We map lakes and rivers, run our own fleet and pay for its repairs.
We need a portable uncrewed electric boat that follows survey lines and maps the bottom with a multibeam sonar.

1. Volume: 100 boats a year. Cost aim: 7,000 euros each without sonar, batteries and electronics, and at most 40,000 euros for all tooling.
2. The maker is a small plastics and sheet-metal shop. It has no laminating and can't hire for it.
3. Transport: a van floor space of 2.0 by 0.9 m, and 62 kg ready to survey.
4. Payload: 29 kg, counting sonar, survey electronics and all batteries. The sonar head weighs 5.8 kg, is 206 by 150 mm in plan and 180 mm tall, and has four M8 threads in its top at 140 by 80 mm. Its lowest 51 mm must look out below the hull.
5. Five hours' survey at 1.5 m/s on one charge, and 2.5 m/s lasting against a current. Drive power 1,700 W at 28.8 V, which our chargers serve.
6. It works in 0.2 m of water, among weed and off gravel banks, and must turn on the spot. The drives must not catch or strike.
7. Two GNSS antennas, 180 mm across with 5/8-11 threads, at least 1.2 m apart and above the camera. The camera looks all round; an obstacle radar looks ahead.
8. One technician with hand tools changes a drive or the sonar within an hour, and breaks no bonded joint. Batteries change without tools.
9. Sealed to IP66, and afloat when swamped. A person beside the boat can stop both drives.
10. The stern takes a tow of 500 N. The radio mast, 0.6 m tall, takes 50 N at its tip.

---

**A van floor, 62 kg and 0.2 m of water**

Three limits shape the boat: length and width in the van, mass on the slipway, and depth under the keel. I aim for a draft of about 105 mm at the transom. With the sonar's 51 mm below the keel, that makes 156 mm of the 200 allowed. Heights below are from the keel, and x runs forward from the transom.

**Drives inside the side hulls**

A single propeller with a rudder can't turn a boat on the spot. Two ducted pods under the keel can, but a 96 mm duct there needs 105 + 96 = 201 mm of water and meets the gravel first. So each drive sits in a tunnel inside the hull. Water enters through a flush guard in the bottom and leaves by an outlet on the transom.

The bottom has a flat keel pad and two flat side hulls. The shafts lie 500 mm apart, so one drive alone at 115 N gives 115 × 0.25 = 29 N m of turning moment. Opposite thrust turns the boat on the spot. The shaft is 60 mm up and the duct's top 105 mm, so the duct is just covered at rest.

**Torque, current and thrust**

Each motor turns 250 rpm per volt, which gives 0.038 N m per ampere. At 30 A that is 1.1 N m, its lasting rating, and 30 × 28.8 = 864 W. Two motors would draw 1,728 W at full voltage. I estimate that the propeller asks 1.3 N m at full throttle, so the controller allows 47 A (1.8 N m) for 20 s and then holds 30 A, below full voltage.

A jet of 5.8 m/s through the 66 mm nozzle gives 1,000 × 0.00342 × 5.8² = 115 N. There is no gearbox. The motor runs flooded, on two sealed hybrid bearings. The fore one takes the thrust both ways: an estimated peak of 160 N is a fifth of its 800 N static rating. The propeller has 1 mm of tip clearance in an aluminium duct.

**A drive that drops out below**

Drives fitted from inside would need a sealed lid over each tunnel, and they lie aft of the hatchway, under the bonded deck. These leave through the intake: the tunnel is 100 mm wide and the duct 96. The controller sits on an aluminium plate that closes a window in the tunnel's ramp, so the stream cools it. The motor's three cores pass that plate in glands and plug in on the dry side, with no connector in the water.

Eight guard screws, four outlet screws and eight plate screws free one drive with its controller, once two plugs are pulled through the hatchway.

**The sonar comes in from above**

A head bolted on from below means lifting the boat for every change. Instead it hangs from an aluminium plate in an open well of 212 by 158 mm, 3 to 4 mm clear all round. The plate's underside is at 189 mm, about 84 mm above still water, so at rest its seal stays dry. Six M5 screws hold it, and two dowels off the middle let it face only forward. The well's long walls are bonded to two bulkheads, which take a knock on the head.

**Shells without laminate**

Injection moulds for a hull this long would pass the tooling limit many times over. Welded aluminium of 2 mm weighs 5.4 kg/m² and takes skilled hours; formed ABS of 3 mm weighs 3.2 kg/m². So hull, deck and hatch are vacuum-formed ABS, and the cowl is ASA. Forming asks for round edges, such as 15 mm at the hull's transom.

ABS is soft, so three bulkheads, bonded floors and two deck frames stiffen it. These and the tunnels are cut from ABS sheet, which bonds well to the shells and needs no moulds. Propellers, thruster bases and curved doublers are sintered in PA12, since at 100 to 200 a year no mould pays. The sonar's plate, the controllers' plates and the battery trays are laser-cut aluminium.

**Antennas, mast and tow**

A single post under the bow antenna would stand in the radar's beam. A hoop of 16 mm stainless tube, with legs 384 mm apart, leaves it free. Both hoops lean outward, so the antennas stand 1,376 mm apart. Their undersides are at 677 mm, above the camera's 482.

A push of 50 N at 0.6 m is 30 N m, too much for a 3 mm deck alone. A ribbed knee leads it into deck, side and transom; I estimate 8 MPa in the deck. The mast unscrews by hand.

The tow eye is at 280 mm, and the fairlead's bolt rows at 167 and 212.5. About the lower row, 500 N pulls the upper one with 500 × 113 / 45.5 = 1,240 N, or 620 N for each M6 bolt if the pull is centred between the two lugs. Backing plates spread it inside.

**Supply, stop and heat**

Two 35 Ah packs feed the drives and controls, and a 25 Ah pack feeds the survey units, so hard driving can't drain the sonar's supply. A deck switch cuts the control board's supply; the contactor then drops and stops both drives. Most thin leads cross the two main bulkheads in rubber combs, and coded connectors keep unlike plugs apart.

Sealed boxes need a way out for heat, so two aluminium coolers stand flush in the keel. About 23 W through the fore one, 40 mm thick and 103 mm long, costs 23 × 0.103 / (167 × 0.00126) = 11 K.

**Order of assembly and service**

Tunnels and well are bonded on the bench, then into the open hull, before foam and floors. Supply units, rack, sonar and packs follow. The deck is bonded on; the control box goes in through the opening under the cowl, and the drives from below. Fender, cowl, bow bracket and mast come last.

Four quarter-turn latches free the hatch by hand. Webbing straps and pull-out plugs free the packs.

**Check against the brief**

Four changes called for below aren't in the model yet: it still has the parts that add up to about 70 kg and propellers of 75 mm pitch, and it lacks a skid for the sonar and a safe way to sling the boat.

- Cost and tooling: not costed; quotes against 7,000 and 40,000 euros are needed before release. Four forming tools replace all large moulds.
- Van space: met, at 1,746 of 2,000 mm from the aft antenna to the fender's nose, and 800 of 900 mm wide.
- Mass of 62 kg: missed. The parts add up to about 70 kg, 13% over. The shells, with their frames, floors and foam, are the heaviest group at about 24 kg. Before release, 8 kg must come out of this group, the 3.9 kg rubber fender and the stainless brackets, and the stiffness must then be tested.
- Payload: to be tested afloat. Packs (13.8 kg), sonar (5.8) and the computer with the sonar's processor (2.9) come to about 23 of the 29 kg.
- Sonar fit: met, with 3 to 4 mm round the head and 51 mm below the keel.
- Endurance: the survey pack lasts 720 Wh / 115 W = 6.3 h, so met there. The drive packs leave about 370 W for both drives over five hours; whether that holds 1.5 m/s is to be tested.
- 2.5 m/s lasting: to be tested. I expect a little under 3.
- Drive power and voltage: 28.8 V is met. 1,700 W lasting is missed by estimate, since full throttle asks 34 A; the propellers' pitch must come down until it asks 30.
- Depth: 156 mm by estimate, to be tested.
- Weed and gravel: no drive part stands below the bottom, but the sonar does, and strikes first, so a skid must go ahead of it. Weed on the guard is to be tested, as is gravel under 9.5 mm, which passes its slots; these must be narrower if it jams a propeller.
- Turning on the spot: to be tested.
- Antennas: met, at 1,376 mm apart (1,200 asked) and above the camera.
- Camera and radar: the camera pans all round, with hoops and masts in its view, which the buyer must be asked about. The radar looks ahead through the cowl, to be tested.
- Repair within an hour: to be timed; no bond is broken. One technician alone: missed for a drive, since a second person must help to lift the boat onto trestles. Even shared, that is 35 kg each, so a workshop crane and a safe way to sling the boat must be found before release. The control box is slower, since bow bracket and cowl must come off first.
- Batteries without tools: met, as latches, straps and plugs work by hand.
- IP66: to be tested.
- Afloat when swamped: to be tested, with about 38 litres of foam.
- Stop from outside: met, with the switch 178 mm in from the fender's edge.
- Tow: the bolts hold. With one lug pulled, the worst takes 620 + 500 × 20 / 18 = 1,176 N, or 59 MPa, which leaves 146 of soft 316's 205 MPa for preload; lugs, transom and bonds are to be tested.
- Mast: to be tested.

design.py (build123d, millimetres) builds the pieces and their assembly, and ends with product, the parts list, where each made piece names the folder of its shop programs. Its other words: bodies: what moves as one, the first standing still; joins: how the copies of a body hold; joints: a tree, each at 0 in the pose drawn; after: joints that move first; holds_by: the pair that keeps a setting, or hand, or load; cables: drawn only; order: each copy with the way it comes from, and how far; show: about six seconds of the product at work; comes_out: pulls right out; in_place: wound, tied or threaded where it sits; yearly: how many are made in a year; spec: the ratings, loads, sizes and flows of such a product; drives: what moves each axis; tools: tool points with their payload; balances: it walks, flies, swims or balances. Part 1 of 4:

FILE: design.py
"""Multibeam survey boat. The boat's own frame: x forward from the transom, y to port, z up from the keel."""

import math
from functools import cache

from build123d import *


KEEL = 51  # the sonar is the lowest part: the keel stands this far above the floor
BOAT = Pos(0, 0, KEEL)
SIDES = (-1, 1)  # starboard, port
UP = (Align.CENTER, Align.CENTER, Align.MIN)
DOWN = (Align.CENTER, Align.CENTER, Align.MAX)

WALL = 3
SHEER_Z = 194  # the seam between hull and deck
HALF_BEAM = 362
PARALLEL_X, BOW_X = 720, 1624  # the sides run parallel to the first, and meet at the second
FLANGE, FLANGE_R, SCRAP = 16, 8, 48  # the flange, its root and the sheet round it
TRANSOM_R, DECK_TRANSOM_R = 15, 13  # hot sheet needs a round edge at the transom
FENDER_H, FENDER_W, FENDER_GAP, FENDER_WALL = 50, 36, 2, 4

# Lines of the hull: x at keel height, rake of the station, then (y, z) of the keel pad's edge, both edges of the
# channel's roof, both edges of the side hull's bottom, and the chine
HULL_LINES = [
    (PARALLEL_X, 0, (106, 0), (126, 21), (144, 21), (164, 0), (338, 0), (355, 38)),
    (850, 0, (104, 0), (126, 24), (146, 24), (168, 0), (335, 0), (354, 38)),
    (950, 0, (94, 0), (126, 34), (153, 34), (180, 7), (325, 7), (349, 44)),
    (1045, 0.05, (74, 0), (125, 50), (160, 50), (196, 22), (308, 22), (337, 71)),
    (1140, 0.12, (52, 0), (122, 66), (160, 68), (206, 39), (286, 39), (318, 97)),
    (1240, 0.22, (32, 0), (106, 78), (146, 84), (194, 63), (252, 63), (284, 121)),
    (1330, 0.33, (20, 0), (82, 82), (116, 94), (158, 87), (204, 88), (234, 139)),
    (1400, 0.42, (15, 1), (56, 80), (82, 100), (114, 104), (148, 108), (174, 153)),
    (1450, 0.49, (13, 5), (38, 78), (53, 101), (73, 113), (94, 120), (114, 163)),
    (1484, 0.53, (12, 18), (25, 78), (33, 100), (42, 116), (52, 127), (64, 167)),
    (1501, 0.55, (11, 38), (17, 80), (20, 100), (24, 116), (28, 129), (34, 167)),
    (1509, 0.55, (10, 60), (12, 84), (13, 100), (14, 116), (15, 130), (18, 167)),
]
HULL_BLENDS = (16, 16, 16, 16, 28, 16)
RIDGE_Z = HULL_LINES[0][3][1] + WALL  # the channels' roofs carry the inner floors

# The after deck and the hatch lie in one sloping plane, whose origin is the middle of the hatch's after seam
DECK_SLOPE = 3.4
DECK = Pos(260, 0, 328) * Rot(0, -DECK_SLOPE, 0)
CROWN = [(252, 0), (294, -6), (330, -32), (330, -62)]  # (y, z): flat, fall, bevel and buried skirt
CROWN_BLENDS = (12, 8, 16)
GUTTER = 27  # depth of the gutter round the coaming
HATCH_L, SEAM = 564, 2
STERN_BEVEL_X, STERN_BEVEL = -220, 50
STEP_R, STEP_ROOT, STEP_DRAFT = 12, 6, 10  # where the deck steps down into the gutter
FORE_CREASE_X, FORE_CREASE_R, FORE_FALL = 625, 14, 12
COAMING_L, COAMING_W, COAMING_R, COAMING_LAND = 516, 494, 45, 25
HATCH_SEAL = 6  # the gap over the coaming
BULB_W, BULB_R, BULB_WALL, BULB_VENT, BULB_PRESS = 15, 2.5, 1.2, 2, 0.3  # the hatch's gasket as it lies squeezed: hollow, so that it stays tight between the latches
FRAME_XS, FRAME_FOOT, FRAME_W, FRAME_TOPS = (222, 872), 210, 300, (288, 322)  # a frame under the deck at each end of the hatchway
# Shoulder of the deck: x, rake, y, z, blend
SHOULDER = [(0, 0.11, 338, 286, 28), (210, 0.07, 338, 299, 28), (420, 0.04, 338, 311, 26), (630, 0, 338, 323, 25), (810, 0, 338, 334, 24),
            (940, 0, 336, 344, 22), (1045, 0, 330, 350, 21), (1140, 0, 318, 349, 20), (1225, 0, 298, 345, 20), (1307, 0, 262, 335, 20),
            (1370, 0, 222, 323, 20), (1420, 0, 182, 310, 22), (1461, 0, 142, 296, 24), (1491, 0, 110, 293, 28),
            (1525, 0, 78, 267, 30), (1560, -0.05, 51, 244, 30), (1586, -0.3, 34, 231, 30), (1614, -0.7, 15, 214, 30)]
# Hump of the hatch, in the deck's plane: x, then (y, z) of its top's edge and of its foot
HATCH_HUMP = [(55, (90, -5), (130, -18)), (95, (105, 2), (165, -14)), (165, (120, 14), (195, -12)), (235, (130, 20), (210, -12)),
              (340, (135, 14), (205, -12)), (450, (130, 7), (185, -12)), (485, (120, 3), (165, -13)), (515, (105, -6), (140, -19))]
# The cowl's outside: x, then (y, z) of its top's edge, its knuckle and its buried foot. The deck's own hump lies under it
COWL_LINES = [(832, (50, 364), (105, 356), (125, 330)), (860, (60, 377), (135, 368), (170, 328)), (895, (75, 387), (170, 379), (222, 328)),
              (960, (98, 395), (218, 383), (292, 330)), (1045, (116, 400), (246, 372), (290, 334)), (1140, (116, 400), (250, 359), (278, 332)),
              (1235, (110, 400), (241, 347), (261, 325)), (1290, (90, 389), (224, 337), (240, 318)), (1345, (76, 374), (192, 326), (206, 308)),
              (1400, (60, 341), (148, 310), (162, 292)), (1445, (46, 310), (104, 292), (118, 274)), (1478, (36, 286), (70, 274), (84, 256))]
COWL_BLENDS = (26, 22)
COWL_GAP = 2  # for the seal between cowl and deck
COWL_EDGE = [(888, 0), (891, 60), (908, 122), (945, 174), (1005, 226), (1068, 256), (1140, 252), (1228, 232), (1275, 214),
             (1320, 188), (1360, 157), (1400, 112), (1432, 68), (1453, 0)]
# The service opening under the cowl clears the control box with its plugs, and the radar's beam: x and half width at its corners
COWL_OPENING, COWL_OPENING_R = [(944, 145), (1290, 145), (1405, 50)], 40
COWL_SEAL_W, COWL_SEAL_LAND = 6, 8  # a narrow tape, this far from the opening's edge
WHIP_AT, STUB_AT, MAST_AT = (967, -258, 365), (945, 250, 365), (58, -256, 319)
BOSS_D, BOSS_H, BOSS_R = 50, 36, 13
# A ribbed knee in the deck's corner leads a push on the mast into deck, side and transom: 50 N at the tip gives 8 MPa in the deck
KNEE_END, KNEE_FOOT, KNEE_SKIN, KNEE_RIB, KNEE_HUB_D, KNEE_SEAT = 150, 266, 4, 5, 57, 300
MAST_WASHER, MAST_NUT_H = (17, 50, 3), 6  # ISO 7093 M16

# Drives
DRIVE_Y, DRIVE_Z = 250, 60
OUTLET_D, OUTLET_LIP_D, OUTLET_L, NOZZLE_D = 100, 73, 18, 66
OUTLET_HOLE, OUTLET_PCD, OUTLET_SEAT, OUTLET_PILOT, OUTLET_TAP = 78, 88, 3, 3, 10
DUCT_X, DUCT_L, DUCT_D, DUCT_BORE, DUCT_EXIT, DUCT_FLAT = 15, 99, 96, 82, 74, 44.7
DUCT_END = DUCT_X + DUCT_L
PROP_D, PROP_PITCH, BLADES, BLADE_X, HUB_D = 80, 75, 3, 84, 46
ROTOR_X, ROTOR_D, ROTOR_L, ROTOR_CAP = 57, 42, 42, 6
STATOR_X, STATOR_D, STATOR_L, STATOR_BORE = 66, 35, 32, 16
TUBE_X, TUBE_FLANGE_X, TUBE_FLANGE_D, TUBE_SPIGOT, TUBE_BORE = 65, 100, 38, 23, 11
DUCT_BELL = (4, 8)  # how wide and how long its mouth flares
BASE_X, BASE_END, ARM_X, ARM_R, ARM_FOOT_D, ARM_FOOT_L = 105, 116, 108, 40, 10, 12
SHAFT_D = 6
# Bearings: outside, width, and the diameter between the rings as drawn. The after one, a 686, floats in its seat and only guides the shaft.
GUIDE_BEARING, THRUST_BEARING, BEARING_FLOAT = (13, 5, 8.2), (19, 6, 10), 0.3
THRUST_X, OUTER_RING_BORE, SPACER_X = BASE_END - THRUST_BEARING[1], 16, TUBE_X + GUIDE_BEARING[1]
SHIM_T, END_PLAY = 1, 0.1
COLLAR_X, COLLAR_L = BASE_END + SHIM_T + END_PLAY, 8  # DIN 705 A6
NOSE_TIP, NOSE_SEAT, NOSE_SCREW_R, PROP_SCREW_R = 168, 125, 15.5, 12
NOSE_COUNTERBORE, NOSE_MOUTH_X = 6.4, 142  # ahead of this the nose cone's holes are open to the side, so that their walls end 2 thick
TAIL_X, VANE_X, VANE_R, VANE_TIP_D, VANE_TIP_L = 51, DUCT_X + OUTLET_PILOT, 37.5, 4, 10
# The motor's lead is three cores of 6 mm2, each with a 4 mm bullet plug that passes the holes on its way and its gland
CORE_D, LEAD_R, LEAD_HOLE, LEAD_ANGLES = 4.6, 15, 5.5, (120, 90, 60)
BULLET_D, BULLET_IN, BULLET_SLEEVE = 4, 8, (5.2, 10)
# Every seam of the tunnels, the trunk and the hull's doublers is bonded with a gap-filling methacrylate adhesive, with a fillet of it on the dry side, and tested under water
TUNNEL_W, TUNNEL_END, TUNNEL_FLANGE, TUNNEL_FOOT_T, ROOF_Z, ROOF_END = 100, 392, 148, 8, 105, 160
TUNNEL_TABS, TUNNEL_TAB, MOUTH_X = (85, 290), 40, 360
UPSTAND_Z, UPSTAND_W, UPSTAND_R = 125, 134, TRANSOM_R - WALL  # the tunnel's after wall, bonded to the transom 26 wide round the outlet; its foot has the radius of the hull's inside
RAMP_X, RAMP_ANGLE, RAMP_R, RAMP_END, RAMP_T = 186, 30, 40, 388, 10
TUNNEL_SEAL = 2  # foam of 3, squeezed by a third
STOP_D = 8  # the bosses and spacers that stand through a foam gasket, for its cover to be screwed down on
# The controller's plate lies on the ramp's wet side, in the stream, and is screwed from below; x runs down the slope
PLATE_L, PLATE_W, PLATE_T, RAMP_WINDOW, RAMP_INSERT_DEPTH = 152, 96, 5, (108, 60, 3), 7
PLATE_HOLES = [(x, y) for x in (-66, -22, 22, 66) for y in (-41, 41)]
ESC_X, ESC_SIZE, ESC_TAP = 10, (84, 56, 24), 9
ESC_HOLES = [(x, y) for x in (-32, 32) for y in (-20, 20)]
GLAND_D, GLAND_H, GLAND_X, GLAND_YS = 12, 20, -44, (-20, 0, 20)  # M12 x 1.5
INTAKE_X, INTAKE_L, INTAKE_W, GUARD_T = 190, 356, 124, 3  # it reaches aft to the transom, so that the thruster drops out through it
GUARD_SLOT, GUARD_PITCH, GUARD_COUNT = (50, 9.5), (56, 12.5), (6, 8)
GUARD_BREAK = 0.3
GUARD_HOLES = [(INTAKE_X + k * GUARD_PITCH[0], y) for k in (-2.75, -1, 1, 2.5) for y in (-56, 56)]

# Sonar and its well
WELL_X, WELL_L, WELL_W, WELL_R, WELL_TOP = 568, 212, 158, 10, 186
WELL_LIP, WELL_RIM_L, WELL_RIM_W, WELL_RIM_R, WELL_RIM_T, WELL_SEAL, SONAR_PLATE_T = 6, 272, 218, 20, 12, 3, 8
WELL_FOOT_W, WELL_TAB, WELL_TAB_X = 192, 40, 60
SONAR_PLATE_Z = WELL_TOP + WELL_SEAL
WELL_HOLES = [(x, y) for x in (-100, 0, 100) for y in (-99, 99)]
WELL_STOP_D, BONDED_SEAL_T = 10, 1
WELL_DOWELS = [(-126, 30), (126, 30)]  # off the middle, so that the head can only face forward
DOWEL_HOLE, DOWEL_SLOT = 6.1, 9  # the fore dowel stands in a slot, since rim and plate grow unlike
SONAR_GLAND_D = 32  # its hole passes the plugs of the head's lead, which are 22 across
POST_D, POST_L, POST_BORE = 20, 60, 8.5
POST_HOLES = [(x, y) for x in (-70, 70) for y in (-40, 40)]
SONAR_TOP, SONAR_GLAND_X = SONAR_PLATE_Z - POST_L, -80
ARRAY_NECK, ARRAY_W, ARRAY_COVER_T, ARRAY_SCREWS = 4, 148, 5, [(x, z) for x in (61, 96) for z in (-11, -43)]  # the fore blocks hang on necks; a cover is screwed to each end of the receive array
HANDLE_D, HANDLE_SPAN, HANDLE_H, HANDLE_R, HANDLE_Y, HANDLE_TAP = 10, 110, 42, 18, 68, 12
HANDLE_HOLES = [(side * HANDLE_SPAN / 2, y) for y in (-HANDLE_Y, HANDLE_Y) for side in SIDES]

# Inner hull and what stands on it
PANEL_T, GLUE = 5, 0.1
BULKHEAD_XS, BULKHEAD_TOP, COLLISION_X = (400, 708), 185, 1240
FLOOR_Z, FORE_FLOOR_Z, STRINGER_Y = RIDGE_Z + GLUE + PANEL_T, 105, 270
BAY_X, BAY_L = (sum(BULKHEAD_XS) + PANEL_T) / 2, BULKHEAD_XS[1] - BULKHEAD_XS[0] - PANEL_T
LANE_Z, LANES = 150, (240, 260, 280, 300, 320)  # the cables run fore and aft in these lanes
FLOAT_SIZE, FLOAT_Y = (290, 105, 105), 288
SCUPPERS = [(y, FORE_FLOOR_Z + 10) for y in (-200, 200)]
SHEET_T, BEND_R = 2, 2
BATTERY_SIZE, BATTERY_Y = (260, 100, 120), 168
SURVEY_BATTERY_SIZE, SURVEY_BATTERY_X = (330, 52, 130), 746  # slim, so that it lifts straight out between bulkhead and coaming
BATTERY_PLUG_IN, BATTERY_PLUG_H, BATTERY_GRIP = 22, 20, (92, 16, 36)
BATTERY_PLUG, SURVEY_PLUG = (15, 30), (10.5, 21)  # QS8 and XT90: neither fits the other's socket
TRAY_PLAY, TRAY_H, STRAP_X, STRAP_W, STRAP_Z = 5, 32, 62, 25, 13
TRAY_OVER = TRAY_PLAY + 2 * SHEET_T  # the play is inside the flanges: a tray's outside is this much larger than its pack
SIDE_FLOOR_EDGE = 344  # its outboard edge
STRAP_SLOT = (STRAP_W + 6, 4)
TRAY_CORNER = 2  # the flanges stop this far short of the corners
TRAY_HOLES = [(x, y) for x in (-30, 30) for y in (-15, 15)]
# The rack slides under two hooks aft, and two thumb screws in sight of the hatchway hold its tongues; it comes out with both units on it
RACK_X, RACK_L, RACK_W, RACK_T, RACK_TONGUE, RACK_PULL = 136, 228, 310, 3, 28, 15
RACK_HOOKS, RACK_SCREWS = ([(x, y) for y in (-84, 84)] for x in (-106, 126))
HOOK_D, HOOK_HEAD, HOOK_PLAY = 6, 12, 0.3
COMPUTER_SIZE, COMPUTER_Y, PROCESSOR_SIZE, PROCESSOR_Y = (176, 130, 52), 85, (190, 160, 58), -70
COMPUTER_HOLES = [(x, y) for x in (-97, 97) for y in (-45, 45)]
PROCESSOR_HOLES = [(x, y) for x in (-104, 104) for y in (-60, 60)]
RACK_STUDS = [(x, v + y) for v, points in ((COMPUTER_Y, COMPUTER_HOLES), (PROCESSOR_Y, PROCESSOR_HOLES)) for x, y in points]
AFT_FLOOR_X, AFT_FLOOR_WINDOW, AFT_FLOOR_WINDOW_Y = 20, (170, 72, 16), 76
POWER_X, POWER_YS, POWER_HOLES = 335, (-42, 42, 126, -126), [(-53, 0), (53, 0)]  # combiner, contactor, fuse block, survey switch
COMBINER_SIZE, CONTACTOR_H, FUSES_SIZE, SURVEY_SWITCH_SIZE = (90, 62, 36), 58, (90, 62, 32), (90, 62, 40)
SOCKET_H = 8
# Sockets on top of the units: x, y, diameter
ESC_SOCKETS = [*((-20, y, 9) for y in GLAND_YS), (6, 0, 16), (30, 0, 10)]  # three phases, supply, signal
COMBINER_SOCKETS = [(30, -17, 18), (30, 17, 18), (-30, -17, 18), (6, -20, 12), (-12, -20, 9), (0, 16, 9)]  # starboard pack, port pack, out, main switch, control, coil
CONTACTOR_SOCKETS = [(-16, 11, 16), (16, -11, 16), (0, -22, 9)]  # in, out, coil
FUSE_SOCKETS = [(16, 16, 18), (-30, -16, 16), (-30, 16, 16)]  # in, starboard, port
SURVEY_SOCKETS = [(32, 0, 14), (-32, 0, 14)]  # in, out
PROCESSOR_SOCKETS = [(70, 55, 20), (70, -62, 14), (70, 18, 14), (70, -22, 14), (35, 62, 14)]  # head, supply, Ethernet, position and time, computer
COMPUTER_SOCKETS = [(35, -45, 14)]
PROBE_X, RADAR_Z, RADAR_HOLES, RADAR_SOCKET = 420, 346, [(-38, 0), (38, 0)], (-30, -22)
# The control box is a stock die-cast enclosure, 280 x 200 x 80
BOX_X, BOX_L, BOX_W, BOX_H, BOX_WALL, BOX_R, BOX_EAR_T, LID_H, LID_POST_D = 1092, 280, 200, 70, 3, 8, 4, 10, 14
# Two aluminium coolers stand flush in the keel, and lead the heat of the rack and of the control box into the water: under way on a day of 35 C
# in water of 25 C, the rack runs at about 55 C and the box at about 48 C
COOLER_XS, COOLER_D, COOLER_PAD_T = (RACK_X, BOX_X), 40, 2
COOLER_TOPS = (FLOOR_Z - COOLER_PAD_T, FORE_FLOOR_Z - COOLER_PAD_T)
COOLER_FLANGE, COOLER_SEAT, COOLER_DOUBLER_D = 70, WALL + GLUE, 96
COOLER_THREAD, COOLER_PITCH, COOLER_THREAD_TOP, COOLER_RELIEF, COOLER_NUT = 50, 1.5, 18, (47.6, 4), (60, 7)  # M50 x 1.5, with a cable gland's lock nut
BOX_HOLES = [(x, y) for x in (-128, 128) for y in (-109, 109)]
LID_HOLES = [(x, y) for x in (-131, 131) for y in (-91, 91)]
CHASSIS_Z, CHASSIS_L, CHASSIS_W, CHASSIS_T, CHASSIS_NOTCH = 6, 270, 180, 3, (14, 9)
CHASSIS_HOLES = [(x, y) for x in (-84, 104) for y in (-85, 85)]
BOX_SEAT, STANDOFF_L = CHASSIS_Z + CHASSIS_T, 8
BOARD_X, BOARD_Z, BOARD_L, BOARD_W, BOARD_T = -84, CHASSIS_Z + STANDOFF_L, 100, 160, 1.6
BOARD_HOLES = [(x, y) for x in (-45, 45) for y in (-75, 0, 75)]
BOARD_PAD_AT, BOARD_PAD, CHASSIS_PAD_X, CHASSIS_PAD = (-18, 7), (26, 78), 22, (76, 170)  # thermal pads: under the converters, and under the chassis
MODULE_SIZE, MODULE_HOLES, JACK_D, JACK_H = (84, 52, 22), [(-47, 0), (47, 0)], 10, 2
# The modules on the chassis: x, y and turn, then where each of their leads is plugged in
MODULE_LEADS = {"radio": (22, -60, 0, {"board": (-30, 13), "mast": (-2, -13), "whip": (24, -13), "router": (12, 13)}),
                "autopilot": (22, 0, 0, {"board": (-30, -13), "router": (30, 13)}),
                "GNSS": (22, 60, 0, {"board": (-30, -13), "aft GNSS": (-2, 13), "bow GNSS": (24, 13), "router": (30, -13)}),
                "router": (105, 0, 90, {"board": (30, 13), "camera": (-30, -13), "survey": (10, -13), "stub": (30, -13), "radio": (-30, 13), "autopilot": (-10, 13), "GNSS": (10, 13)})}
SOCKET_Z, SOCKET_X, SOCKET_PITCH, PLUG_L = LANE_Z - FORE_FLOOR_Z, -110, 26, 38
# The control box's sockets: the wall (-1 starboard, 1 port), the place in its row from aft, and the connector
SOCKETS = {"supply": (-1, 0, "Supply"), "contactor": (-1, 1, "Contactor"), "starboard drive": (-1, 2, "Starboard drive"), "green": (-1, 3, "Light"), "radar": (-1, 4, "Radar"),
           "camera": (-1, 8, "Camera"), "bilge": (1, 0, "Bilge"), "port drive": (1, 1, "Port drive"), "red": (1, 2, "Light"), "timing": (1, 3, "Timing"), "survey": (1, 4, "Ethernet"),
           "mast": (-1, 5, "Coaxial"), "whip": (-1, 6, "Coaxial"), "aft GNSS": (1, 5, "Coaxial"), "bow GNSS": (1, 6, "Coaxial"), "stub": (1, 8, "Coaxial")}
# Thread and coding of each connector. No plug fits a socket of another kind, and the two side lights have the same pins
CODINGS = {"Supply": (12, "T-coded, 4 pins, male socket, 63 V 12 A"), "Contactor": (12, "L-coded, 5 pins, 63 V 16 A"),
           "Starboard drive": (12, "A-coded, 5 pins, 60 V 4 A"), "Port drive": (12, "B-coded, 5 pins, 60 V 4 A"),
           "Radar": (12, "A-coded, 8 pins, 30 V 2 A"), "Timing": (12, "A-coded, 12 pins, 30 V 1.5 A"),
           "Camera": (12, "Y-coded, Ethernet and supply, 30 V 6 A"), "Ethernet": (12, "D-coded, 4 pins, 60 V 4 A"),
           "Light": (8, "A-coded, 3 pins, 60 V 3 A"), "Bilge": (8, "A-coded, 4 pins, 30 V 3 A"), "Coaxial": (12, "TNC, 50 ohm")}
SOCKET_PLAY = 0.2
# Where leads end on the board, about its middle
BOARD_PLUGS = {**{name: (-37 + 18 * k, 62 * wall) for name, (wall, k, kind) in SOCKETS.items() if kind not in ("Camera", "Ethernet", "Coaxial")},
               **{name: (40, y) for name, y in zip(MODULE_LEADS, (-49, -23, 22, 48))}}

# Deck fittings
CAMERA_X, COWL_TOP, DOME_D, DOME_Z, TILT_Z, TURRET_D = 1142, 400, 156, 404, 424, 82
DOME_HOLE = DOME_D + 2
CAMERA_FLANGE, CAMERA_PCD, CAMERA_SEAL, CAMERA_DEPTH = 194, 178, 2, 60
CAMERA_Z = COWL_TOP - WALL - CAMERA_SEAL
COWL_SCREWS = [(x, side * y) for x, y in ((920, 40), (933, 141), (1045, 170), (1330, 152), (1424, 50)) for side in SIDES]  # close outside the seal, and none in the radar's beam
SADDLE_SCREWS, SADDLE_H = [(x, side * 132) for side in SIDES for x in (1015, CAMERA_X)], 9  # four small heads in the cowl's shoulders
VISOR_X, VISOR_TIP, VISOR_W = 1284, (1352, 388), 120
LIGHT_AT, LIGHT_TURN, LIGHT_SLOPE, LIGHT_L, LIGHT_W, LIGHT_H = (1132, 291, 351.4), 10, 1.5, 170, 18, 16
LATCH_AT = [(x, y) for x in (95, HATCH_L - 95) for y in (-196, 196)]  # flush in the hatch
LATCH_D, LATCH_FLANGE, LATCH_NUT, SPINDLE_D, SQUARE, PULL_UP = 38, 46, 44, 30, 8, 6  # its quarter turn draws the cam up by 6
KEEPER_T, KEEPER_W, KEEPER_REACH = 3, 14, (120, 170)  # a steel strip under each corner of the coaming
KEEPER_Z = -2 * WALL - HATCH_SEAL - GLUE - KEEPER_T
CAM_L, CAM_W, CAM_T, CAM_Z = 38, 20, 5, KEEPER_Z - 0.1  # it reaches 12 under the keeper
RIB_L, RIB_H, RIB_END, RIB_T, RIB_PLAY = 290, 40, 10, 8, 1.2  # under the hatch, with that play in the hatchway
SWITCH_AT, SWITCH_D, SWITCH_H = (592, -222), 48, 7
VENT_AT = (-192, 60)
DRAIN_Z, DRAIN_D, DRAIN_L, DRAIN_NUT = 28, 16, 16, (20, 5)  # M16 x 1.5, through transom and doubler
# Antenna brackets: x of the leg's foot, its rake, height of its crank, x and height of the brace, x of the antenna
BRACKETS = {"bow": (1152, 33, 522, 1275, 491, 1380), "stern": (162, -11.5, 549, 66, 519, 4)}
BRACKET_Y, HOOP_TOP_Y = 192, 48
HOOP_D, TUBE_WALL, HOOP_R = 16, 2, 32
BRACE_D, BRACE_R, BRACE_LAND = {"bow": 14, "stern": HOOP_D}, {"bow": 21, "stern": 24}, 2
PLATFORM_Z, PLATFORM_T, PLATFORM_R = 624, 4, 47
HOOP_TOP = PLATFORM_Z - HOOP_D / 2
FOOT_D, FOOT_T, FOOT_PAD, FOOT_PLAY, FOOT_HOLES = 50, 3, 1.7, 0.1, [(0, -18), (0, 18)]
LEG_HOLE, LEG_HOLE_X, LEG_SEAL_D, RIVET_HEAD = 20, -2.5, 58, 10  # room for the ends of the bow hoop's legs
BOW_DOUBLER = [(1112, 150), (1292, 150), (1314, 172), (1300, 204), (1248, 225), (1112, 236)]  # under both feet of one side of the bow bracket, inboard of the deck's knuckle
SLEEVE_D, SLEEVE_L = 8, 5  # metal from each bow foot down to its rivet nuts
DOUBLER_X, DOUBLER_L, DOUBLER_W = -142, 136, 70  # under the stern bracket's feet
GUSSET_L, GUSSET_T, GUSSET_Y = 66, 3, 12
# Each GNSS lead is tied along its hoop's port side, and ends on a socket inboard of the leg
COAX_D, COAX_SOCKETS, TIES = 2.8, {"bow": (1205, 132), "stern": (156, 132)}, (0.4, 0.65)
TNC_D, TNC_BODY, TNC_PITCH, TNC_JACK_L, N_D, N_PITCH, N_STUD_L = 11.1, 12.7, 25.4 / 28, 11, 15.875, 25.4 / 24, 40  # TNC: 7/16-28 jack on a 1/2-28 body; N: 5/8-24
TNC_BODY_L, N_JACK_L, MAST_FLANGE_T = 11, 16, 3
PEG_X, PEG_Y, PEG_D, PEG_L = 1343, -23, 12, 88
WING_T, WING_Z = 2, 337
STEM_FLANGE, STEM_FLANGE_T, STEM_D, STEM_H, STEM_PCD = 64, 5, 20, 49, 50
STUD_D, STUD_PITCH, STUD_L = 15.875, 25.4 / 11, 16  # 5/8-11 UNC, the surveyor's thread
RELIEF_D, RELIEF_L = 12.8, 4
GNSS_D, GNSS_H, GNSS_SOCKET, GNSS_SCOOP = 180, 70, (-48, 30, 16), 34
FAIRLEAD_W, CHEEK_T, FAIRLEAD_POST_D = 36, 4, 26
TRANSOM_RAKE, FAIRLEAD_PAD = SHOULDER[0][1], (206, 219)  # the block bears on the deck too, behind the fender
FAIRLEAD_BLOCK = [(0, 156), (0, 182), (-7, 189), (-18, 189), (-18, 199), (-5, 199), *((TRANSOM_RAKE * (z - SHEER_Z), z) for z in FAIRLEAD_PAD),
                  (-5, FAIRLEAD_PAD[1]), (-5, 249), (-25, 249), (-25, 146), (-5, 146), (-5, 156)]
FAIRLEAD_SCREWS, FAIRLEAD_POSTS = [(-16, 181), (-17.5, 228)], [(-43, 161), (-42, 231)]
FAIRLEAD_BOLTS, FAIRLEAD_TOP_BOLTS = ([(y, z) for y in (-9, 9)] for z in (167, 212.5))  # a row on each side of the seam
FAIRLEAD_TAP, FAIRLEAD_SEAT, BACKING_T = 10, -16, 6
WEDGE_X, WEDGE_W, WEDGE_Z = 13, 240, (197, 262)  # backs the upper row inside the deck
# Doublers inside the transom, between the tunnels and outside them: (y, z)
TRANSOM_DOUBLER = [(-172, 40), (-60, 40), (-35, TRANSOM_R), (35, TRANSOM_R), (60, 40), (172, 40), (172, 182), (-172, 182)]
CORNER_DOUBLER = [(319, 20), (329, 20), (338, 44), (344, 182), (319, 182)]


def half_beam(x):
    """Half the width at the seam."""
    return HALF_BEAM * (1 - (max(x - PARALLEL_X, 0) / (BOW_X - PARALLEL_X)) ** 3.6) ** 0.85


def faired(rows, steps=3):
    """The rows, flattened, with further ones between them on curves that never overshoot."""
    flat = [[v for item in row for v in (item if isinstance(item, tuple) else (item,))] for row in rows]
    rates = [[v - u for u, v in zip(a, b)] for a, b in zip(flat, flat[1:])]
    slopes = [rates[0], *([2 * p * q / (p + q) if p * q > 0 else 0 for p, q in zip(a, b)] for a, b in zip(rates, rates[1:])), rates[-1]]
    between = [[(1 + 2 * t) * (1 - t) ** 2 * a + t * (1 - t) ** 2 * p + t * t * (3 - 2 * t) * b + t * t * (t - 1) * q
                for a, b, p, q in zip(flat[k], flat[k + 1], slopes[k], slopes[k + 1])]
               for k in range(len(rates)) for t in (i / steps for i in range(steps))]
    return between + flat[-1:]


def blended(knuckles, blends):
    """Half a station, from the middle outward: each knuckle becomes the three poles of a blend."""
    line = [Vector(knuckles[0].X, -knuckles[0].Y, knuckles[0].Z), *knuckles]
    poles = []
    for before, corner, after, blend in zip(line, line[1:], line[2:], blends):
        reach = 1 / (1 / blend + 2.1 / min((before - corner).length, (after - corner).length))
        poles += [corner + (before - corner).normalized() * reach, corner, corner + (after - corner).normalized() * reach]
    return poles + knuckles[-1:]


def stations(rows, inset, inward):
    """Closed sections through rows of (knuckles, blends), moved in by inset square to the surface. inward is 1 for a bottom, -1 for a top."""
    net = [blended(*row) for row in rows]
    moved = []
    for i, poles in enumerate(net):
        aft, fore = net[max(i - 1, 0)], net[min(i + 1, len(net) - 1)]
        along = [(b - a).normalized() for a, b in zip(aft, fore)]
        across = [poles[j + 1] - p if j % 3 == 0 and j < len(poles) - 1 else p - poles[j - 1] for j, p in enumerate(poles)]
        normals = [t.cross(d).normalized() * inward for t, d in zip(along, across)]
        for j in range(1, len(poles) - 1, 3):
            normals[j] = (normals[j - 1] + normals[j + 1]) / (1 + normals[j - 1].dot(normals[j + 1]))
        row = [p + n * inset for p, n in zip(poles, normals)]
        if i in (0, len(net) - 1):  # the ends stay flat
            face = Vector(0, 1, 0).cross(poles[-1] - poles[0]).normalized() * inward
            level = face.dot(poles[0]) + (inset if i == 0 else -inset)
            row = [p + t * ((level - face.dot(p)) / face.dot(t)) for p, t in zip(row, along)]
        moved.append(row)
    return [outline(row) for row in moved]


def outline(poles):
    """The whole closed station from the poles of its port half."""
    ring = [Vector(p.X, -p.Y, p.Z) for p in reversed(poles)] + poles
    edges = [Edge.make_line(ring[0], ring[1])]
    for j in range(1, len(ring) - 1, 3):
        edges += [Edge.make_bezier(*ring[j:j + 3]), Edge.make_line(ring[j + 2], ring[j + 3])]
    return Wire(edges + [Edge.make_line(ring[-1], ring[0])])


def knuckles(x, rake, values):
    return [Vector(x + rake * z, y, z) for y, z in zip(values[::2], values[1::2])]


def past_seam(knuckle, x):
    """The side runs from its last knuckle through the seam at x, and on a little into the scrap."""
    seam = Vector(x, half_beam(x), SHEER_Z)
    return seam + (seam - knuckle) * (7 / abs(SHEER_Z - knuckle.Z))


def round_end(solid, way, radius, bottom=False):
    """Rounds the edge of the end that faces that way along x, all but the line that closes the station."""
    end = max(solid.faces().filter_by(lambda f: f.is_planar is not None and abs(f.normal_at().X) > 0.6), key=lambda f: way * f.center().X)
    edges = end.edges().sort_by(Axis.Z)
    return solid.fillet(radius, edges[:-1] if bottom else edges[1:])


def blend_in(whole, part, radius):
    """Their union, with a fillet where they meet."""
    union = whole.fuse(part)
    return union.fillet(radius, new_edges(whole, part, combined=union))


def flanged(body, inset, way):
    """The body on the sheet that its flange is cut from; way is 1 for the hull and -1 for the deck."""
    face, back = SHEER_Z - way * (WALL - inset), SHEER_Z + way * (20 + inset)
    sheet = Solid.make_box(BOW_X + 2 * (SCRAP + inset), 2 * (HALF_BEAM + SCRAP + inset), abs(back - face), Plane((-SCRAP - inset, -HALF_BEAM - SCRAP - inset, min(face, back))))
    return blend_in(body, sheet, FLANGE_R + inset)


@cache
def hull_stations(inset):
    rows = []
    for x, rake, *values in faired(HULL_LINES):
        line = knuckles(x, rake, values)
        rows.append((line + [past_seam(line[-1], x + rake * SHEER_Z)], HULL_BLENDS))
    return stations(rows, inset, 1)


@cache
def hull_body(inset):
    """The solid hull, inset from its outside."""
    sections = hull_stations(inset)
    aft = Solid.extrude(Face(sections[0]), (-PARALLEL_X, 0, 0))
    return round_end(aft, -1, TRANSOM_R - inset, bottom=True).fuse(Solid.make_loft(sections))


def crown_body(x0, x1, inset, aft=0, fore=0):
    """A length of the crowned and bevelled deck, in the deck's plane; its ends lean in by the angles aft and fore."""
    first, _ = stations([([Vector(x, y, z) for y, z in CROWN], CROWN_BLENDS) for x in (x0 - 80, x1 + 80)], inset, -1)
    bar = Solid.extrude(Face(first), (x1 - x0 + 150, 0, 0))
    for x, turn in ((x0, aft - 90), (x1, 90 - fore)):
        bar = bar.split(Plane(Pos(x, 0, 0) * Rot(0, turn, 0)).offset(-inset), Keep.BOTTOM)
    return bar


@cache
def cowl_body(inset):
    return Solid.make_loft(stations([(knuckles(x, 0, values), COWL_BLENDS) for x, *values in faired(COWL_LINES)], inset, -1))


@cache
def topsides(inset):
    """The deck up to its shoulder."""
    rows = []
    for x, rake, y, z, blend in faired(SHOULDER, 2):
        shoulder = Vector(x + rake * (z - SHEER_Z), y, z)
        rows.append(([shoulder, past_seam(shoulder, x)], (blend,)))
    return round_end(Solid.make_loft(stations(rows, inset, -1)), -1, DECK_TRANSOM_R - inset)


def antenna_boss(lean, inset):
    """A level seat at z = 0, on a cone that leans that far from upright."""
    top = BOSS_D / 2 - inset * math.tan(math.radians(90 - lean) / 2)
    with BuildPart(mode=Mode.PRIVATE) as boss:
        with Locations((0, 0, -inset)):
            Cone(top + BOSS_H * math.tan(math.radians(lean)), top, BOSS_H, align=DOWN)
        fillet(boss.edges().sort_by(Axis.Z)[-1], BOSS_R - inset)
    return boss.part


@cache
def deck_body(inset):
    """The solid deck, inset from its outside: topsides, stern deck, coaming, fore deck, hump and three antenna bosses."""
    with BuildPart() as stern:
        block = crown_body(STERN_BEVEL_X, -SEAM, inset, 90 - STERN_BEVEL, STEP_DRAFT)
        add(round_end(round_end(block, 1, STEP_R - inset), -1, STEP_R - inset))
        split(bisect_by=Plane.YZ.offset(STERN_BEVEL_X - 26 + inset), keep=Keep.TOP)
    with BuildPart() as coaming:
        less = inset * math.tan(math.radians(90 - STEP_DRAFT) / 2)
        with BuildSketch(Plane((HATCH_L / 2, 0, -WALL - HATCH_SEAL - inset))):
            RectangleRounded(COAMING_L - 2 * less, COAMING_W - 2 * less, COAMING_R - less)
        extrude(amount=-GUTTER, taper=-STEP_DRAFT)
        fillet(coaming.edges().group_by(Axis.Z)[-1], STEP_R - inset)
    with BuildPart() as fore:
        add(round_end(crown_body(HATCH_L + SEAM, FORE_CREASE_X + 145, inset, STEP_DRAFT), -1, STEP_R - inset))
        fall = Plane(Pos(FORE_CREASE_X, 0, 0) * Rot(0, FORE_FALL, 0)).offset(-inset)
        split(bisect_by=fall, keep=Keep.BOTTOM)
        fillet(fore.faces().filter_by(fall)[0].edges().sort_by(Axis.X)[:-1], FORE_CREASE_R - inset)
    whole = flanged(topsides(inset), inset, -1)
    for part in (DECK * stern.part, DECK * coaming.part, DECK * fore.part, Pos(MAST_AT) * antenna_boss(20, inset)):
        whole = blend_in(whole, part, STEP_ROOT + inset)
    for part in (cowl_body(WALL + COWL_GAP + inset), *(Pos(at) * antenna_boss(45, inset) for at in (WHIP_AT, STUB_AT))):
        whole = whole.fuse(part)
    return whole


@cache
def hatch_body(inset, over=0):
    rows = [(knuckles(x, 0, values), (40,)) for x, *values in faired(HATCH_HUMP)]
    return crown_body(SEAM - inset - over, HATCH_L - SEAM + inset + over, inset).fuse(Solid.make_loft(stations(rows, inset, -1)))


def gunwale(out, gap=0):
    """The plan of the seam, moved outward; open across the middle of the transom if there is a gap."""
    bow = []
    for x in (PARALLEL_X, 820, 920, 1020, 1120, 1210, 1290, 1360, 1430, 1490, 1540, 1580, 1608):
        normal = Vector(half_beam(x - 1) - half_beam(x + 1), 2).normalized()
        bow.append(Vector(x, half_beam(x)) + normal * out)
    y, r = HALF_BEAM + out, out + 4
    port = [Edge.make_line((-out, gap / 2), (-out, y - r)), Edge.make_tangent_arc((-out, y - r), (0, 1), (r - out, y)), Edge.make_line((r - out, y), bow[0]),
            Edge.make_spline(bow + [Vector(BOW_X + out - 2, 0)], [(1, 0), (0, -1)])]
    return Wire(port + [edge.mirror(Plane.XZ) for edge in port])


def holes(places, d, depth, above=0):
    """Drills down from each place, starting a little above it."""
    with Locations(*places), Locations((0, 0, above)):
        Cylinder(d / 2, depth + above, align=DOWN, mode=Mode.SUBTRACT)


def rounds(places, d):
    """Round holes in the sketch at hand."""
    with Locations(*places):
        Circle(d / 2, mode=Mode.SUBTRACT)


def at_height(points, z):
    return [Pos(x, y, z) for x, y in points]


def around(count, radius, start=0):
    return [(radius * math.cos(a), radius * math.sin(a)) for a in (math.radians(start + k * 360 / count) for k in range(count))]


def half_section(*points):
    """A sketch of (radius, z) points, to be revolved."""
    with BuildSketch(Plane.XZ) as section:
        with BuildLine():
            Polyline(*points, close=True)
        make_face()
    return section.sketch


def slab(length, width, corner, z0, z1, at=(0, 0), mode=Mode.ADD):
    """A block with rounded upright corners."""
    with BuildSketch(Plane((*at, z0))) as plan:
        RectangleRounded(length, width, corner)
    extrude(plan.sketch, z1 - z0, mode=mode)


def bosses(places, d, height):
    """Round bosses that stand on the places."""
    with Locations(*places):
        Cylinder(d / 2, height, align=UP)


def on_cowl(x, y):
    """The place on the cowl's outside above (x, y), with z square to it."""
    point, normal = max(cowl_body(0).find_intersection_points(Axis((x, y, 0), (0, 0, 1))), key=lambda hit: hit[0].Z)
    return Location(Plane(point, x_dir=Vector(0, 1, 0).cross(normal), z_dir=normal * math.copysign(1, normal.Z)))


def raked(name):
    rake = math.radians(BRACKETS[name][1])
    return Vector(math.sin(rake), 0, math.cos(rake))


@cache
def foot(name, brace, side):
    """The place on the shell under a foot of that bracket; its x is the way that the tube leans."""
    x, y, tube = BRACKETS[name][3 if brace else 0], side * BRACKET_Y, Vector(0, 0, 1) if brace else raked(name)
    if name == "bow":
        seat = Plane(on_cowl(x, y - Plane(on_cowl(x, y)).z_dir.Y * (FOOT_PAD + FOOT_T / 2)))
    else:
        seat = Plane(DECK * Pos((x - DECK.position.X) / math.cos(math.radians(DECK_SLOPE)), y, 0))
    return Location(Plane(seat.origin, x_dir=tube - seat.z_dir * tube.dot(seat.z_dir), z_dir=seat.z_dir))


def feet(name):
    return [foot(name, brace, side) for brace in (False, True) for side in SIDES]


def tube_end(name, brace):
    """Where the port tube's axis ends: its whole rim has just entered the foot."""
    seat, tube, d = Plane(foot(name, brace, 1)), Vector(0, 0, 1) if brace else raked(name), BRACE_D[name] if brace else HOOP_D
    lean = math.radians(tube.get_angle(seat.z_dir))
    return seat.origin + seat.z_dir * (FOOT_PAD + FOOT_T / 2) - tube * (d / 2 * math.tan(lean))


def on_leg(name, z, y=BRACKET_Y):
    """The point of a hoop's plane at that height."""
    end = tube_end(name, False)
    point = end + raked(name) * ((z - end.Z) / raked(name).Z)
    return Vector(point.X, y, z)


def hoop_corners(name):
    port = [tube_end(name, False), on_leg(name, BRACKETS[name][2]), on_leg(name, HOOP_TOP, HOOP_TOP_Y)]
    return port + [Vector(p.X, -p.Y, p.Z) for p in reversed(port)]


def brace_corners(name):
    """In the brace's own plane, y = 0."""
    end, z = tube_end(name, True), BRACKETS[name][4]
    return [Vector(end.X, 0, end.Z), Vector(end.X, 0, z), on_leg(name, z, 0)]


def bracket_top(name):
    """On the underside of the platform above the hoop, with x toward the antenna."""
    return Pos(on_leg(name, HOOP_TOP).X, 0, PLATFORM_Z) * Rot(0, 0, 0 if name == "bow" else 180)


def overhang(name):
    return abs(BRACKETS[name][5] - bracket_top(name).position.X)


FLIP = Rot(180, 0, 0)
ATHWART = Location(Plane.YZ)  # x to port, y up, z forward
TUNNELS = [Pos(0, side * DRIVE_Y, 0) for side in SIDES]
SHAFTS = [tunnel * Pos(0, 0, DRIVE_Z) * ATHWART for tunnel in TUNNELS]
OUTLET_HOLES = around(4, OUTLET_PCD / 2, 45)
LEAD_HOLES = [point for angle in LEAD_ANGLES for point in around(1, LEAD_R, angle)]
RAMP_TOP, RAMP_FOOT = ROOF_Z + RAMP_T / 2, WALL + TUNNEL_FOOT_T + RAMP_T / 2
RAMP_RUN = (RAMP_TOP - RAMP_FOOT) / math.tan(math.radians(RAMP_ANGLE))
RAMP_LINE = [(DUCT_X, RAMP_TOP), (RAMP_X, RAMP_TOP), (RAMP_X + RAMP_RUN, RAMP_FOOT), (RAMP_END, RAMP_FOOT)]
RAMP = Pos(RAMP_X + RAMP_RUN / 2, 0, (RAMP_TOP + RAMP_FOOT) / 2) * Rot(0, RAMP_ANGLE, 0) * Pos(0, 0, -RAMP_T / 2)  # the middle of the slope's wet face; z points into the hull
GLAND_HOLES = [(GLAND_X, y) for y in GLAND_YS]
ESC_SCREWS = [(ESC_X + x, y) for x, y in ESC_HOLES]
ARMS = [Rot(0, 0, 45 + 90 * k) for k in range(4)]
ARM_SCREWS = [arm * Pos(DUCT_D / 2, 0, ARM_X) * Rot(0, 90, 0) for arm in ARMS]
WELL = Pos(WELL_X, 0, 0)
TRAYS = [*(Pos(BAY_X, side * BATTERY_Y, FLOOR_Z) for side in SIDES), Pos(SURVEY_BATTERY_X, 0, FORE_FLOOR_Z) * Rot(0, 0, 90)]
RACK = Pos(RACK_X, 0, FLOOR_Z)
POWER_UNITS = [Pos(POWER_X, y, FLOOR_Z) for y in POWER_YS]
BOX = Pos(BOX_X, 0, FORE_FLOOR_Z)
MODULES = {name: Pos(x, y, BOX_SEAT) * Rot(0, 0, turn) for name, (x, y, turn, _) in MODULE_LEADS.items()}
MODULE_SCREWS = [tuple((module * Pos(x, y, 0)).position)[:2] for module in MODULES.values() for x, y in MODULE_HOLES]
STANDOFF_HOLES = [(BOARD_X + x, y) for x, y in BOARD_HOLES]
WALL_SOCKETS = {name: Pos(SOCKET_X + k * SOCKET_PITCH, wall * BOX_W / 2, SOCKET_Z) * Rot(-90 * wall, 0, 0) for name, (wall, k, _) in SOCKETS.items()}
SOCKET_THREADS = {name: CODINGS[kind][0] for name, (_, _, kind) in SOCKETS.items()}
AFT_FLOOR_HOLES = [(RACK_X + x, y) for x, y in RACK_HOOKS + RACK_SCREWS] + [(POWER_X + x, v + y) for v in POWER_YS for x, y in POWER_HOLES]
FORE_FLOOR_HOLES = [(SURVEY_BATTERY_X - y, x) for x, y in TRAY_HOLES] + [(BOX_X + x, y) for x, y in BOX_HOLES]
LATCHES = [DECK * Pos(x, y, 0) * Rot(0, 0, math.copysign(90, y)) for x, y in LATCH_AT]  # x is the way that the cam points
SWITCH = DECK * Pos(*SWITCH_AT, 0)
LIGHTS = [Pos(LIGHT_AT[0], side * LIGHT_AT[1], LIGHT_AT[2]) * Rot(0, 0, -side * LIGHT_TURN) * Rot(0, LIGHT_SLOPE, 0) for side in SIDES]
CAMERA = Pos(CAMERA_X, 0, CAMERA_Z)
CAMERA_HOLES = around(8, CAMERA_PCD / 2, 22.5)
STEM_HOLES = around(3, STEM_PCD / 2)
STEMS = [bracket_top(name) * Pos(overhang(name), 0, PLATFORM_T) for name in BRACKETS]
COWL_FIXINGS = [on_cowl(x, y) for x, y in COWL_SCREWS]
BOW_FIXINGS, STERN_FIXINGS = ([place * Pos(x, y, 0) for place in feet(name) for x, y in FOOT_HOLES] for name in BRACKETS)
UNDER_COWL = Pos(0, 0, -WALL - COWL_GAP)
SADDLES = [on_cowl(x, y) for x, y in SADDLE_SCREWS]
DECK_SOCKETS = [on_cowl(*COAX_SOCKETS["bow"]), DECK * Pos(COAX_SOCKETS["stern"][0] - DECK.position.X, COAX_SOCKETS["stern"][1], 0)]

# The holes that are drilled in each shell after forming: places on its outside, and diameter
HULL_HOLES = [([shaft * FLIP for shaft in SHAFTS], OUTLET_HOLE),
              ([shaft * Pos(x, y, 0) * FLIP for shaft in SHAFTS for x, y in OUTLET_HOLES], 4.5),
              ([ATHWART * Pos(y, z, 0) * FLIP for y, z in FAIRLEAD_BOLTS], 6.6),
              ([ATHWART * Pos(0, DRAIN_Z, 0) * FLIP], DRAIN_D + 0.2)]
DECK_HOLES = [([Pos(*WHIP_AT), Pos(*STUB_AT), DECK_SOCKETS[1]], TNC_BODY + 0.3),
              ([Pos(*MAST_AT)], 16.2),
              ([DECK * Pos(*VENT_AT, 0)], 12.2),
              ([SWITCH], 22.2),
              ([ATHWART * Pos(y, z, TRANSOM_RAKE * (z - SHEER_Z)) * FLIP for y, z in FAIRLEAD_TOP_BOLTS], 6.6),
              (STERN_FIXINGS, 5.5),
              ([place * UNDER_COWL for place in COWL_FIXINGS + BOW_FIXINGS], 7),
              ([foot("bow", False, side) * Pos(LEG_HOLE_X, 0, 0) * UNDER_COWL for side in SIDES], LEG_HOLE),
              ([light * Pos(0, 0, -2.2) for light in LIGHTS], 6)]

COWL_HOLES = [(COWL_FIXINGS, 5.5),
              (BOW_FIXINGS, SLEEVE_D + 0.5),
              (SADDLES, 3.4),
              (DECK_SOCKETS[:1], TNC_BODY + 0.3),
              ([foot("bow", False, side) * Pos(-1, 0, 0) for side in SIDES], 22),
              ([foot("bow", True, side) for side in SIDES], 18),
              (at_height([(CAMERA_X + x, y) for x, y in CAMERA_HOLES], COWL_TOP), 4.5)]
HATCH_HOLES = [(at_height(LATCH_AT, 0), LATCH_D + 0.5)]


def drilled(shell_holes):
    holes_in_wall = [place * Pos(0, 0, -WALL - 1.5) * Solid.make_cylinder(d / 2, WALL + 3) for places, d in shell_holes for place in places]
    add(holes_in_wall, mode=Mode.SUBTRACT)


def plan_of(length, width, corner, x, y=0):
    with BuildSketch(Plane((x, y, 0))) as plan:
        RectangleRounded(length, width, corner)
    return plan.sketch.face()


@cache
def hull_openings():
    coolers = [Face(Wire.make_circle(COOLER_FLANGE / 2 + 0.5, Plane((x, 0, 0)))) for x in COOLER_XS]
    return [plan_of(INTAKE_L, INTAKE_W, 10, INTAKE_X, side * DRIVE_Y) for side in SIDES] + [plan_of(WELL_L, WELL_W, WELL_R, WELL_X)] + coolers


@cache
def service_plan(grow=0):
    with BuildSketch(mode=Mode.PRIVATE) as plan:
        Polygon(*((x, -y) for x, y in COWL_OPENING), *reversed(COWL_OPENING), align=None)
        fillet(plan.vertices(), COWL_OPENING_R)
        if grow:
            offset(amount=grow)
    return plan.sketch.face()


@cache
def deck_openings():
    middle = (DECK * Pos(HATCH_L / 2, 0, -WALL - HATCH_SEAL)).position.X
    return [plan_of(COAMING_L - 2 * COAMING_LAND, COAMING_W - 2 * COAMING_LAND, COAMING_R - COAMING_LAND, middle), service_plan()]


@cache
def cowl_plan():
    port = Edge.make_spline([Vector(x, y, 0) for x, y in COWL_EDGE], [(0, 1, 0), (0, -1, 0)], scale=False)
    return Face(Wire([port, port.mirror(Plane.XZ)]))


def prism(face, z0, z1):
    return Solid.extrude(face.moved(Pos(0, 0, z0)), (0, 0, z1 - z0))


# ---- Shells


def make_hull():
    openings = [prism(face, -2, 2 * WALL) for face in hull_openings()]
    with BuildPart() as hull:
        add(flanged(hull_body(0), 0, 1))
        add(flanged(hull_body(WALL), WALL, 1), mode=Mode.SUBTRACT)
        add(prism(Face(gunwale(FLANGE)), -10, SHEER_Z + 10), mode=Mode.INTERSECT)
        add(openings, mode=Mode.SUBTRACT)
        drilled(HULL_HOLES)
    return hull.part


def make_deck():
    openings = [prism(face, SHEER_Z + 50, COWL_TOP + 10) for face in deck_openings()]
    with BuildPart() as deck:
        add(deck_body(0))
        add(deck_body(WALL), mode=Mode.SUBTRACT)
        add(prism(Face(gunwale(FLANGE)), SHEER_Z - 10, COWL_TOP + 10), mode=Mode.INTERSECT)
        add(openings, mode=Mode.SUBTRACT)
        drilled(DECK_HOLES)
    return deck.part


def make_hatch():
    with BuildPart() as hatch:
        add(hatch_body(0))
        add(hatch_body(WALL, 5), mode=Mode.SUBTRACT)
        split(bisect_by=Plane.XY.offset(1.5 - GUTTER))
        drilled(HATCH_HOLES)
    return hatch.part


def make_cowl():
    with BuildPart() as cowl:
        add(cowl_body(0))
        add(cowl_body(WALL), mode=Mode.SUBTRACT)
        add(prism(cowl_plan(), SHEER_Z, COWL_TOP + 10), mode=Mode.INTERSECT)
        holes([(CAMERA_X, 0, COWL_TOP)], DOME_HOLE, 10, 5)
        drilled(COWL_HOLES)
    return cowl.part


def make_cowl_seal():
    """Foam tape round the service opening, as it lies squeezed."""
    outer, inner = (prism(service_plan(grow), SHEER_Z, COWL_TOP + 10) for grow in (COWL_SEAL_LAND + COWL_SEAL_W, COWL_SEAL_LAND))
    with BuildPart() as seal:
        add(outer)
        add(inner, mode=Mode.SUBTRACT)
        add(cowl_body(WALL), mode=Mode.INTERSECT)
        add(cowl_body(WALL + COWL_GAP), mode=Mode.SUBTRACT)
    return seal.part


def make_leg_seal():
    """Between cowl and deck, round the hole under a leg of the bow hoop."""
    with BuildPart() as seal:
        with BuildSketch():
            Circle(LEG_SEAL_D / 2)
            rounds([(LEG_HOLE_X, 0)], LEG_HOLE)
            rounds(FOOT_HOLES, RIVET_HEAD)
        extrude(amount=3)
    return seal.part


def make_visor():
    tip_x, tip_z = VISOR_TIP
    with BuildPart() as visor:
        with BuildSketch(Plane.XZ):
            Polygon((VISOR_X, 360), (tip_x - 12, 360), (tip_x - 8, tip_z - 11), (tip_x - 8, tip_z - 4), (tip_x, tip_z - 3), (tip_x, tip_z), (VISOR_X, tip_z + 4.5), align=None)
        extrude(amount=VISOR_W / 2, both=True)
        slab(200, VISOR_W - 0.2, 18, 350, 400, (tip_x - 100.1, 0), Mode.INTERSECT)
        add(cowl_body(-GLUE), mode=Mode.SUBTRACT)
    return visor.part


def make_fender():
    """A hollow D profile, slotted for the flanges; its ends meet the fairlead."""
    gap = FAIRLEAD_W + 2 * CHEEK_T + 6
    with BuildPart() as fender:
        with BuildSketch(Plane((-FENDER_GAP, gap / 2, SHEER_Z), x_dir=(-1, 0, 0), z_dir=(0, 1, 0))) as profile:
            Rectangle(FENDER_W, FENDER_H, align=(Align.MIN, Align.CENTER))
            fillet(profile.vertices().group_by(Axis.X)[-1], 21)
            Rectangle(FLANGE - FENDER_GAP + 1, 2 * WALL, align=(Align.MIN, Align.CENTER), mode=Mode.SUBTRACT)
            Polygon((0, -6.5), (6, -WALL), (6, WALL), (0, 6.5), align=None, mode=Mode.SUBTRACT)
            Polygon((FENDER_WALL, 7), (19, 7), (19, -7), (FENDER_WALL, -7), (FENDER_WALL, -20), (20, -20), (31, -8), (31, 8), (20, 20), (FENDER_WALL, 20), align=None, mode=Mode.SUBTRACT)
        sweep(path=gunwale(FENDER_GAP, gap).moved(Pos(0, 0, SHEER_Z)))
    return fender.part


@cache
def inside_hull(plane_name, level):
    """The hull's inner outline in a plane across it or level, less the glue line, laid flat."""
    plane = (Plane.YZ if plane_name == "across" else Plane.XY).offset(level)
    cut = Face.make_rect(4000, 4000, plane).intersect(hull_body(WALL + GLUE))
    return plane.to_local_coords(cut.faces().sort_by(SortBy.AREA)[-1])


def make_bulkhead():
    station = inside_hull("across", BULKHEAD_XS[0])
    with BuildPart() as bulkhead:
        with BuildSketch():
            add(station)
            Rectangle(2 * HALF_BEAM, 2 * BULKHEAD_TOP, mode=Mode.INTERSECT)
            with Locations(*((side * LANES[2], BULKHEAD_TOP) for side in SIDES)):  # the cables are laid in from above
                RectangleRounded(LANES[-1] - LANES[0] + 20, 2 * (BULKHEAD_TOP - LANE_Z + 10), 10, mode=Mode.SUBTRACT)
            rounds([(0, WALL + 16), *SCUPPERS], 20)  # water drains aft through these
        extrude(amount=PANEL_T)
    return bulkhead.part


def make_collision_bulkhead():
    """Its tongue carries the radar behind the cowl's nose."""
    station = inside_hull("across", COLLISION_X + PANEL_T)
    with BuildPart() as bulkhead:
        with BuildSketch():
            add(station)
            Rectangle(2 * HALF_BEAM, 2 * BULKHEAD_TOP, mode=Mode.INTERSECT)
            Polygon((-110, BULKHEAD_TOP), (110, BULKHEAD_TOP), (56, RADAR_Z + 30), (-56, RADAR_Z + 30), align=None)
            rounds([(y, RADAR_Z + z) for y, z in RADAR_HOLES], 5)
            rounds([(RADAR_SOCKET[0], RADAR_Z + RADAR_SOCKET[1])], 14)
        extrude(amount=PANEL_T)
    return bulkhead.part


def make_aft_floor():
    with BuildPart() as floor:
        with BuildSketch():
            with Locations((BULKHEAD_XS[0], 0)):
                Rectangle(BULKHEAD_XS[0] - AFT_FLOOR_X, 2 * DRIVE_Y - TUNNEL_FLANGE - 8, align=(Align.MAX, Align.CENTER))
            with Locations(*((RACK_X, side * AFT_FLOOR_WINDOW_Y) for side in SIDES)):
                RectangleRounded(*AFT_FLOOR_WINDOW, mode=Mode.SUBTRACT)
            rounds([(COOLER_XS[0], 0)], COOLER_D + 4)
            rounds(AFT_FLOOR_HOLES, 5)
        extrude(amount=-PANEL_T)
    return floor.part


def make_side_floor():
    """About the middle of its battery, with y outboard."""
    with BuildPart() as floor:
        with BuildSketch():
            inboard = (BATTERY_SIZE[1] + TRAY_OVER) / 2
            with Locations((0, -inboard)):
                Rectangle(BAY_L, inboard + SIDE_FLOOR_EDGE - BATTERY_Y, align=(Align.CENTER, Align.MIN))
            rounds(TRAY_HOLES, 5)
        extrude(amount=-PANEL_T)
    return floor.part


def make_fore_floor():
    waterline = inside_hull("level", FORE_FLOOR_Z - PANEL_T)
    with BuildPart() as floor:
        with BuildSketch():
            add(waterline)
            with Locations((COLLISION_X, 0)):
                Rectangle(COLLISION_X - BULKHEAD_XS[1] - PANEL_T, 2 * HALF_BEAM, align=(Align.MAX, Align.CENTER), mode=Mode.INTERSECT)
            rounds([(COOLER_XS[1], 0)], COOLER_D + 4)
            rounds(FORE_FLOOR_HOLES, 5)
        extrude(amount=PANEL_T, dir=(0, 0, -1))
    return floor.part


def make_stringer():
    with BuildPart() as stringer:
        Box(BAY_L, RIDGE_Z - WALL, PANEL_T, align=UP)
    return stringer.part


def make_buoyancy_block():
    with BuildPart() as block:
        Box(*FLOAT_SIZE, align=UP)
    return block.part


def poured(x0, x1, top):
    """The hull's inside between two stations, up to that height."""
    with BuildPart() as foam:
        add(hull_body(WALL + GLUE))
        with Locations((x0, 0, 0)):
            Box(x1 - x0, 2 * HALF_BEAM, top, align=(Align.MIN, Align.CENTER, Align.MIN), mode=Mode.INTERSECT)
    return foam.part


def make_floor_foam():
    """Carries the fore floor, and with the other foam keeps a swamped boat afloat."""
    filling = poured(BULKHEAD_XS[1] + PANEL_T, COLLISION_X, FORE_FLOOR_Z - PANEL_T)
    with BuildPart() as foam:
        add(filling)
        holes([(COOLER_XS[1], 0, COOLER_THREAD_TOP + GLUE)], COOLER_DOUBLER_D + 2 * GLUE, COOLER_THREAD_TOP)
        holes([(COOLER_XS[1], 0, FORE_FLOOR_Z)], COOLER_D + 2 * GLUE, FORE_FLOOR_Z)
    return foam.part


def make_forepeak_foam():
    return poured(COLLISION_X + PANEL_T, BOW_X, BULKHEAD_TOP - PANEL_T)


def panel(corners, thickness, drilled_at=(), d=0):
    with BuildPart() as sheet:
        with BuildSketch():
            Polygon(*corners, align=None)
            if drilled_at:
                rounds(drilled_at, d)
        extrude(amount=thickness)
    return sheet.part


def make_transom_doubler():
    """Spreads the pull on the fairlead, and backs the drain."""
    with BuildPart() as doubler:
        with BuildSketch():
            Polygon(*TRANSOM_DOUBLER, align=None)
            rounds(FAIRLEAD_BOLTS, 6.6)
            rounds([(0, DRAIN_Z)], DRAIN_D + 0.4)
        extrude(amount=PANEL_T)
    return doubler.part


def make_cooler_doubler():
    """Bonded over the hole in the keel: the cooler's flange lies against it, flush with the hull, and the nut clamps it."""
    with BuildPart() as doubler:
        with BuildSketch():
            Circle(COOLER_DOUBLER_D / 2)
            rounds([(0, 0)], COOLER_THREAD + 0.5)
        extrude(amount=PANEL_T)
    return doubler.part


def cooler_profile(top):
    """(radius, z) from the wetted face up to the face under the pad."""
    flange, screw, post = COOLER_FLANGE / 2, COOLER_THREAD / 2, COOLER_D / 2
    return [(flange - 0.5, 0), (flange, 0.5), (flange, COOLER_SEAT), (screw, COOLER_SEAT), (screw, COOLER_THREAD_TOP - COOLER_PITCH), (screw - COOLER_PITCH, COOLER_THREAD_TOP),
            (post, COOLER_THREAD_TOP), (post, top - 0.5), (post - 0.5, top)]


def cooler(top):
    relief_d, relief_l = COOLER_RELIEF
    with BuildPart() as post:
        revolve(half_section((0, 0), *cooler_profile(top), (0, top)), Axis.Z)
        with Locations((0, 0, COOLER_SEAT)):  # the thread's relief
            Cylinder(COOLER_THREAD / 2, relief_l, align=UP, mode=Mode.SUBTRACT)
            Cylinder(relief_d / 2, relief_l, align=UP)
    return post.part


def make_aft_cooler():
    return cooler(COOLER_TOPS[0])


def make_fore_cooler():
    return cooler(COOLER_TOPS[1])


def make_cooler_pad():
    """As it lies squeezed."""
    return turned((COOLER_D / 2, 0), (COOLER_D / 2, COOLER_PAD_T))
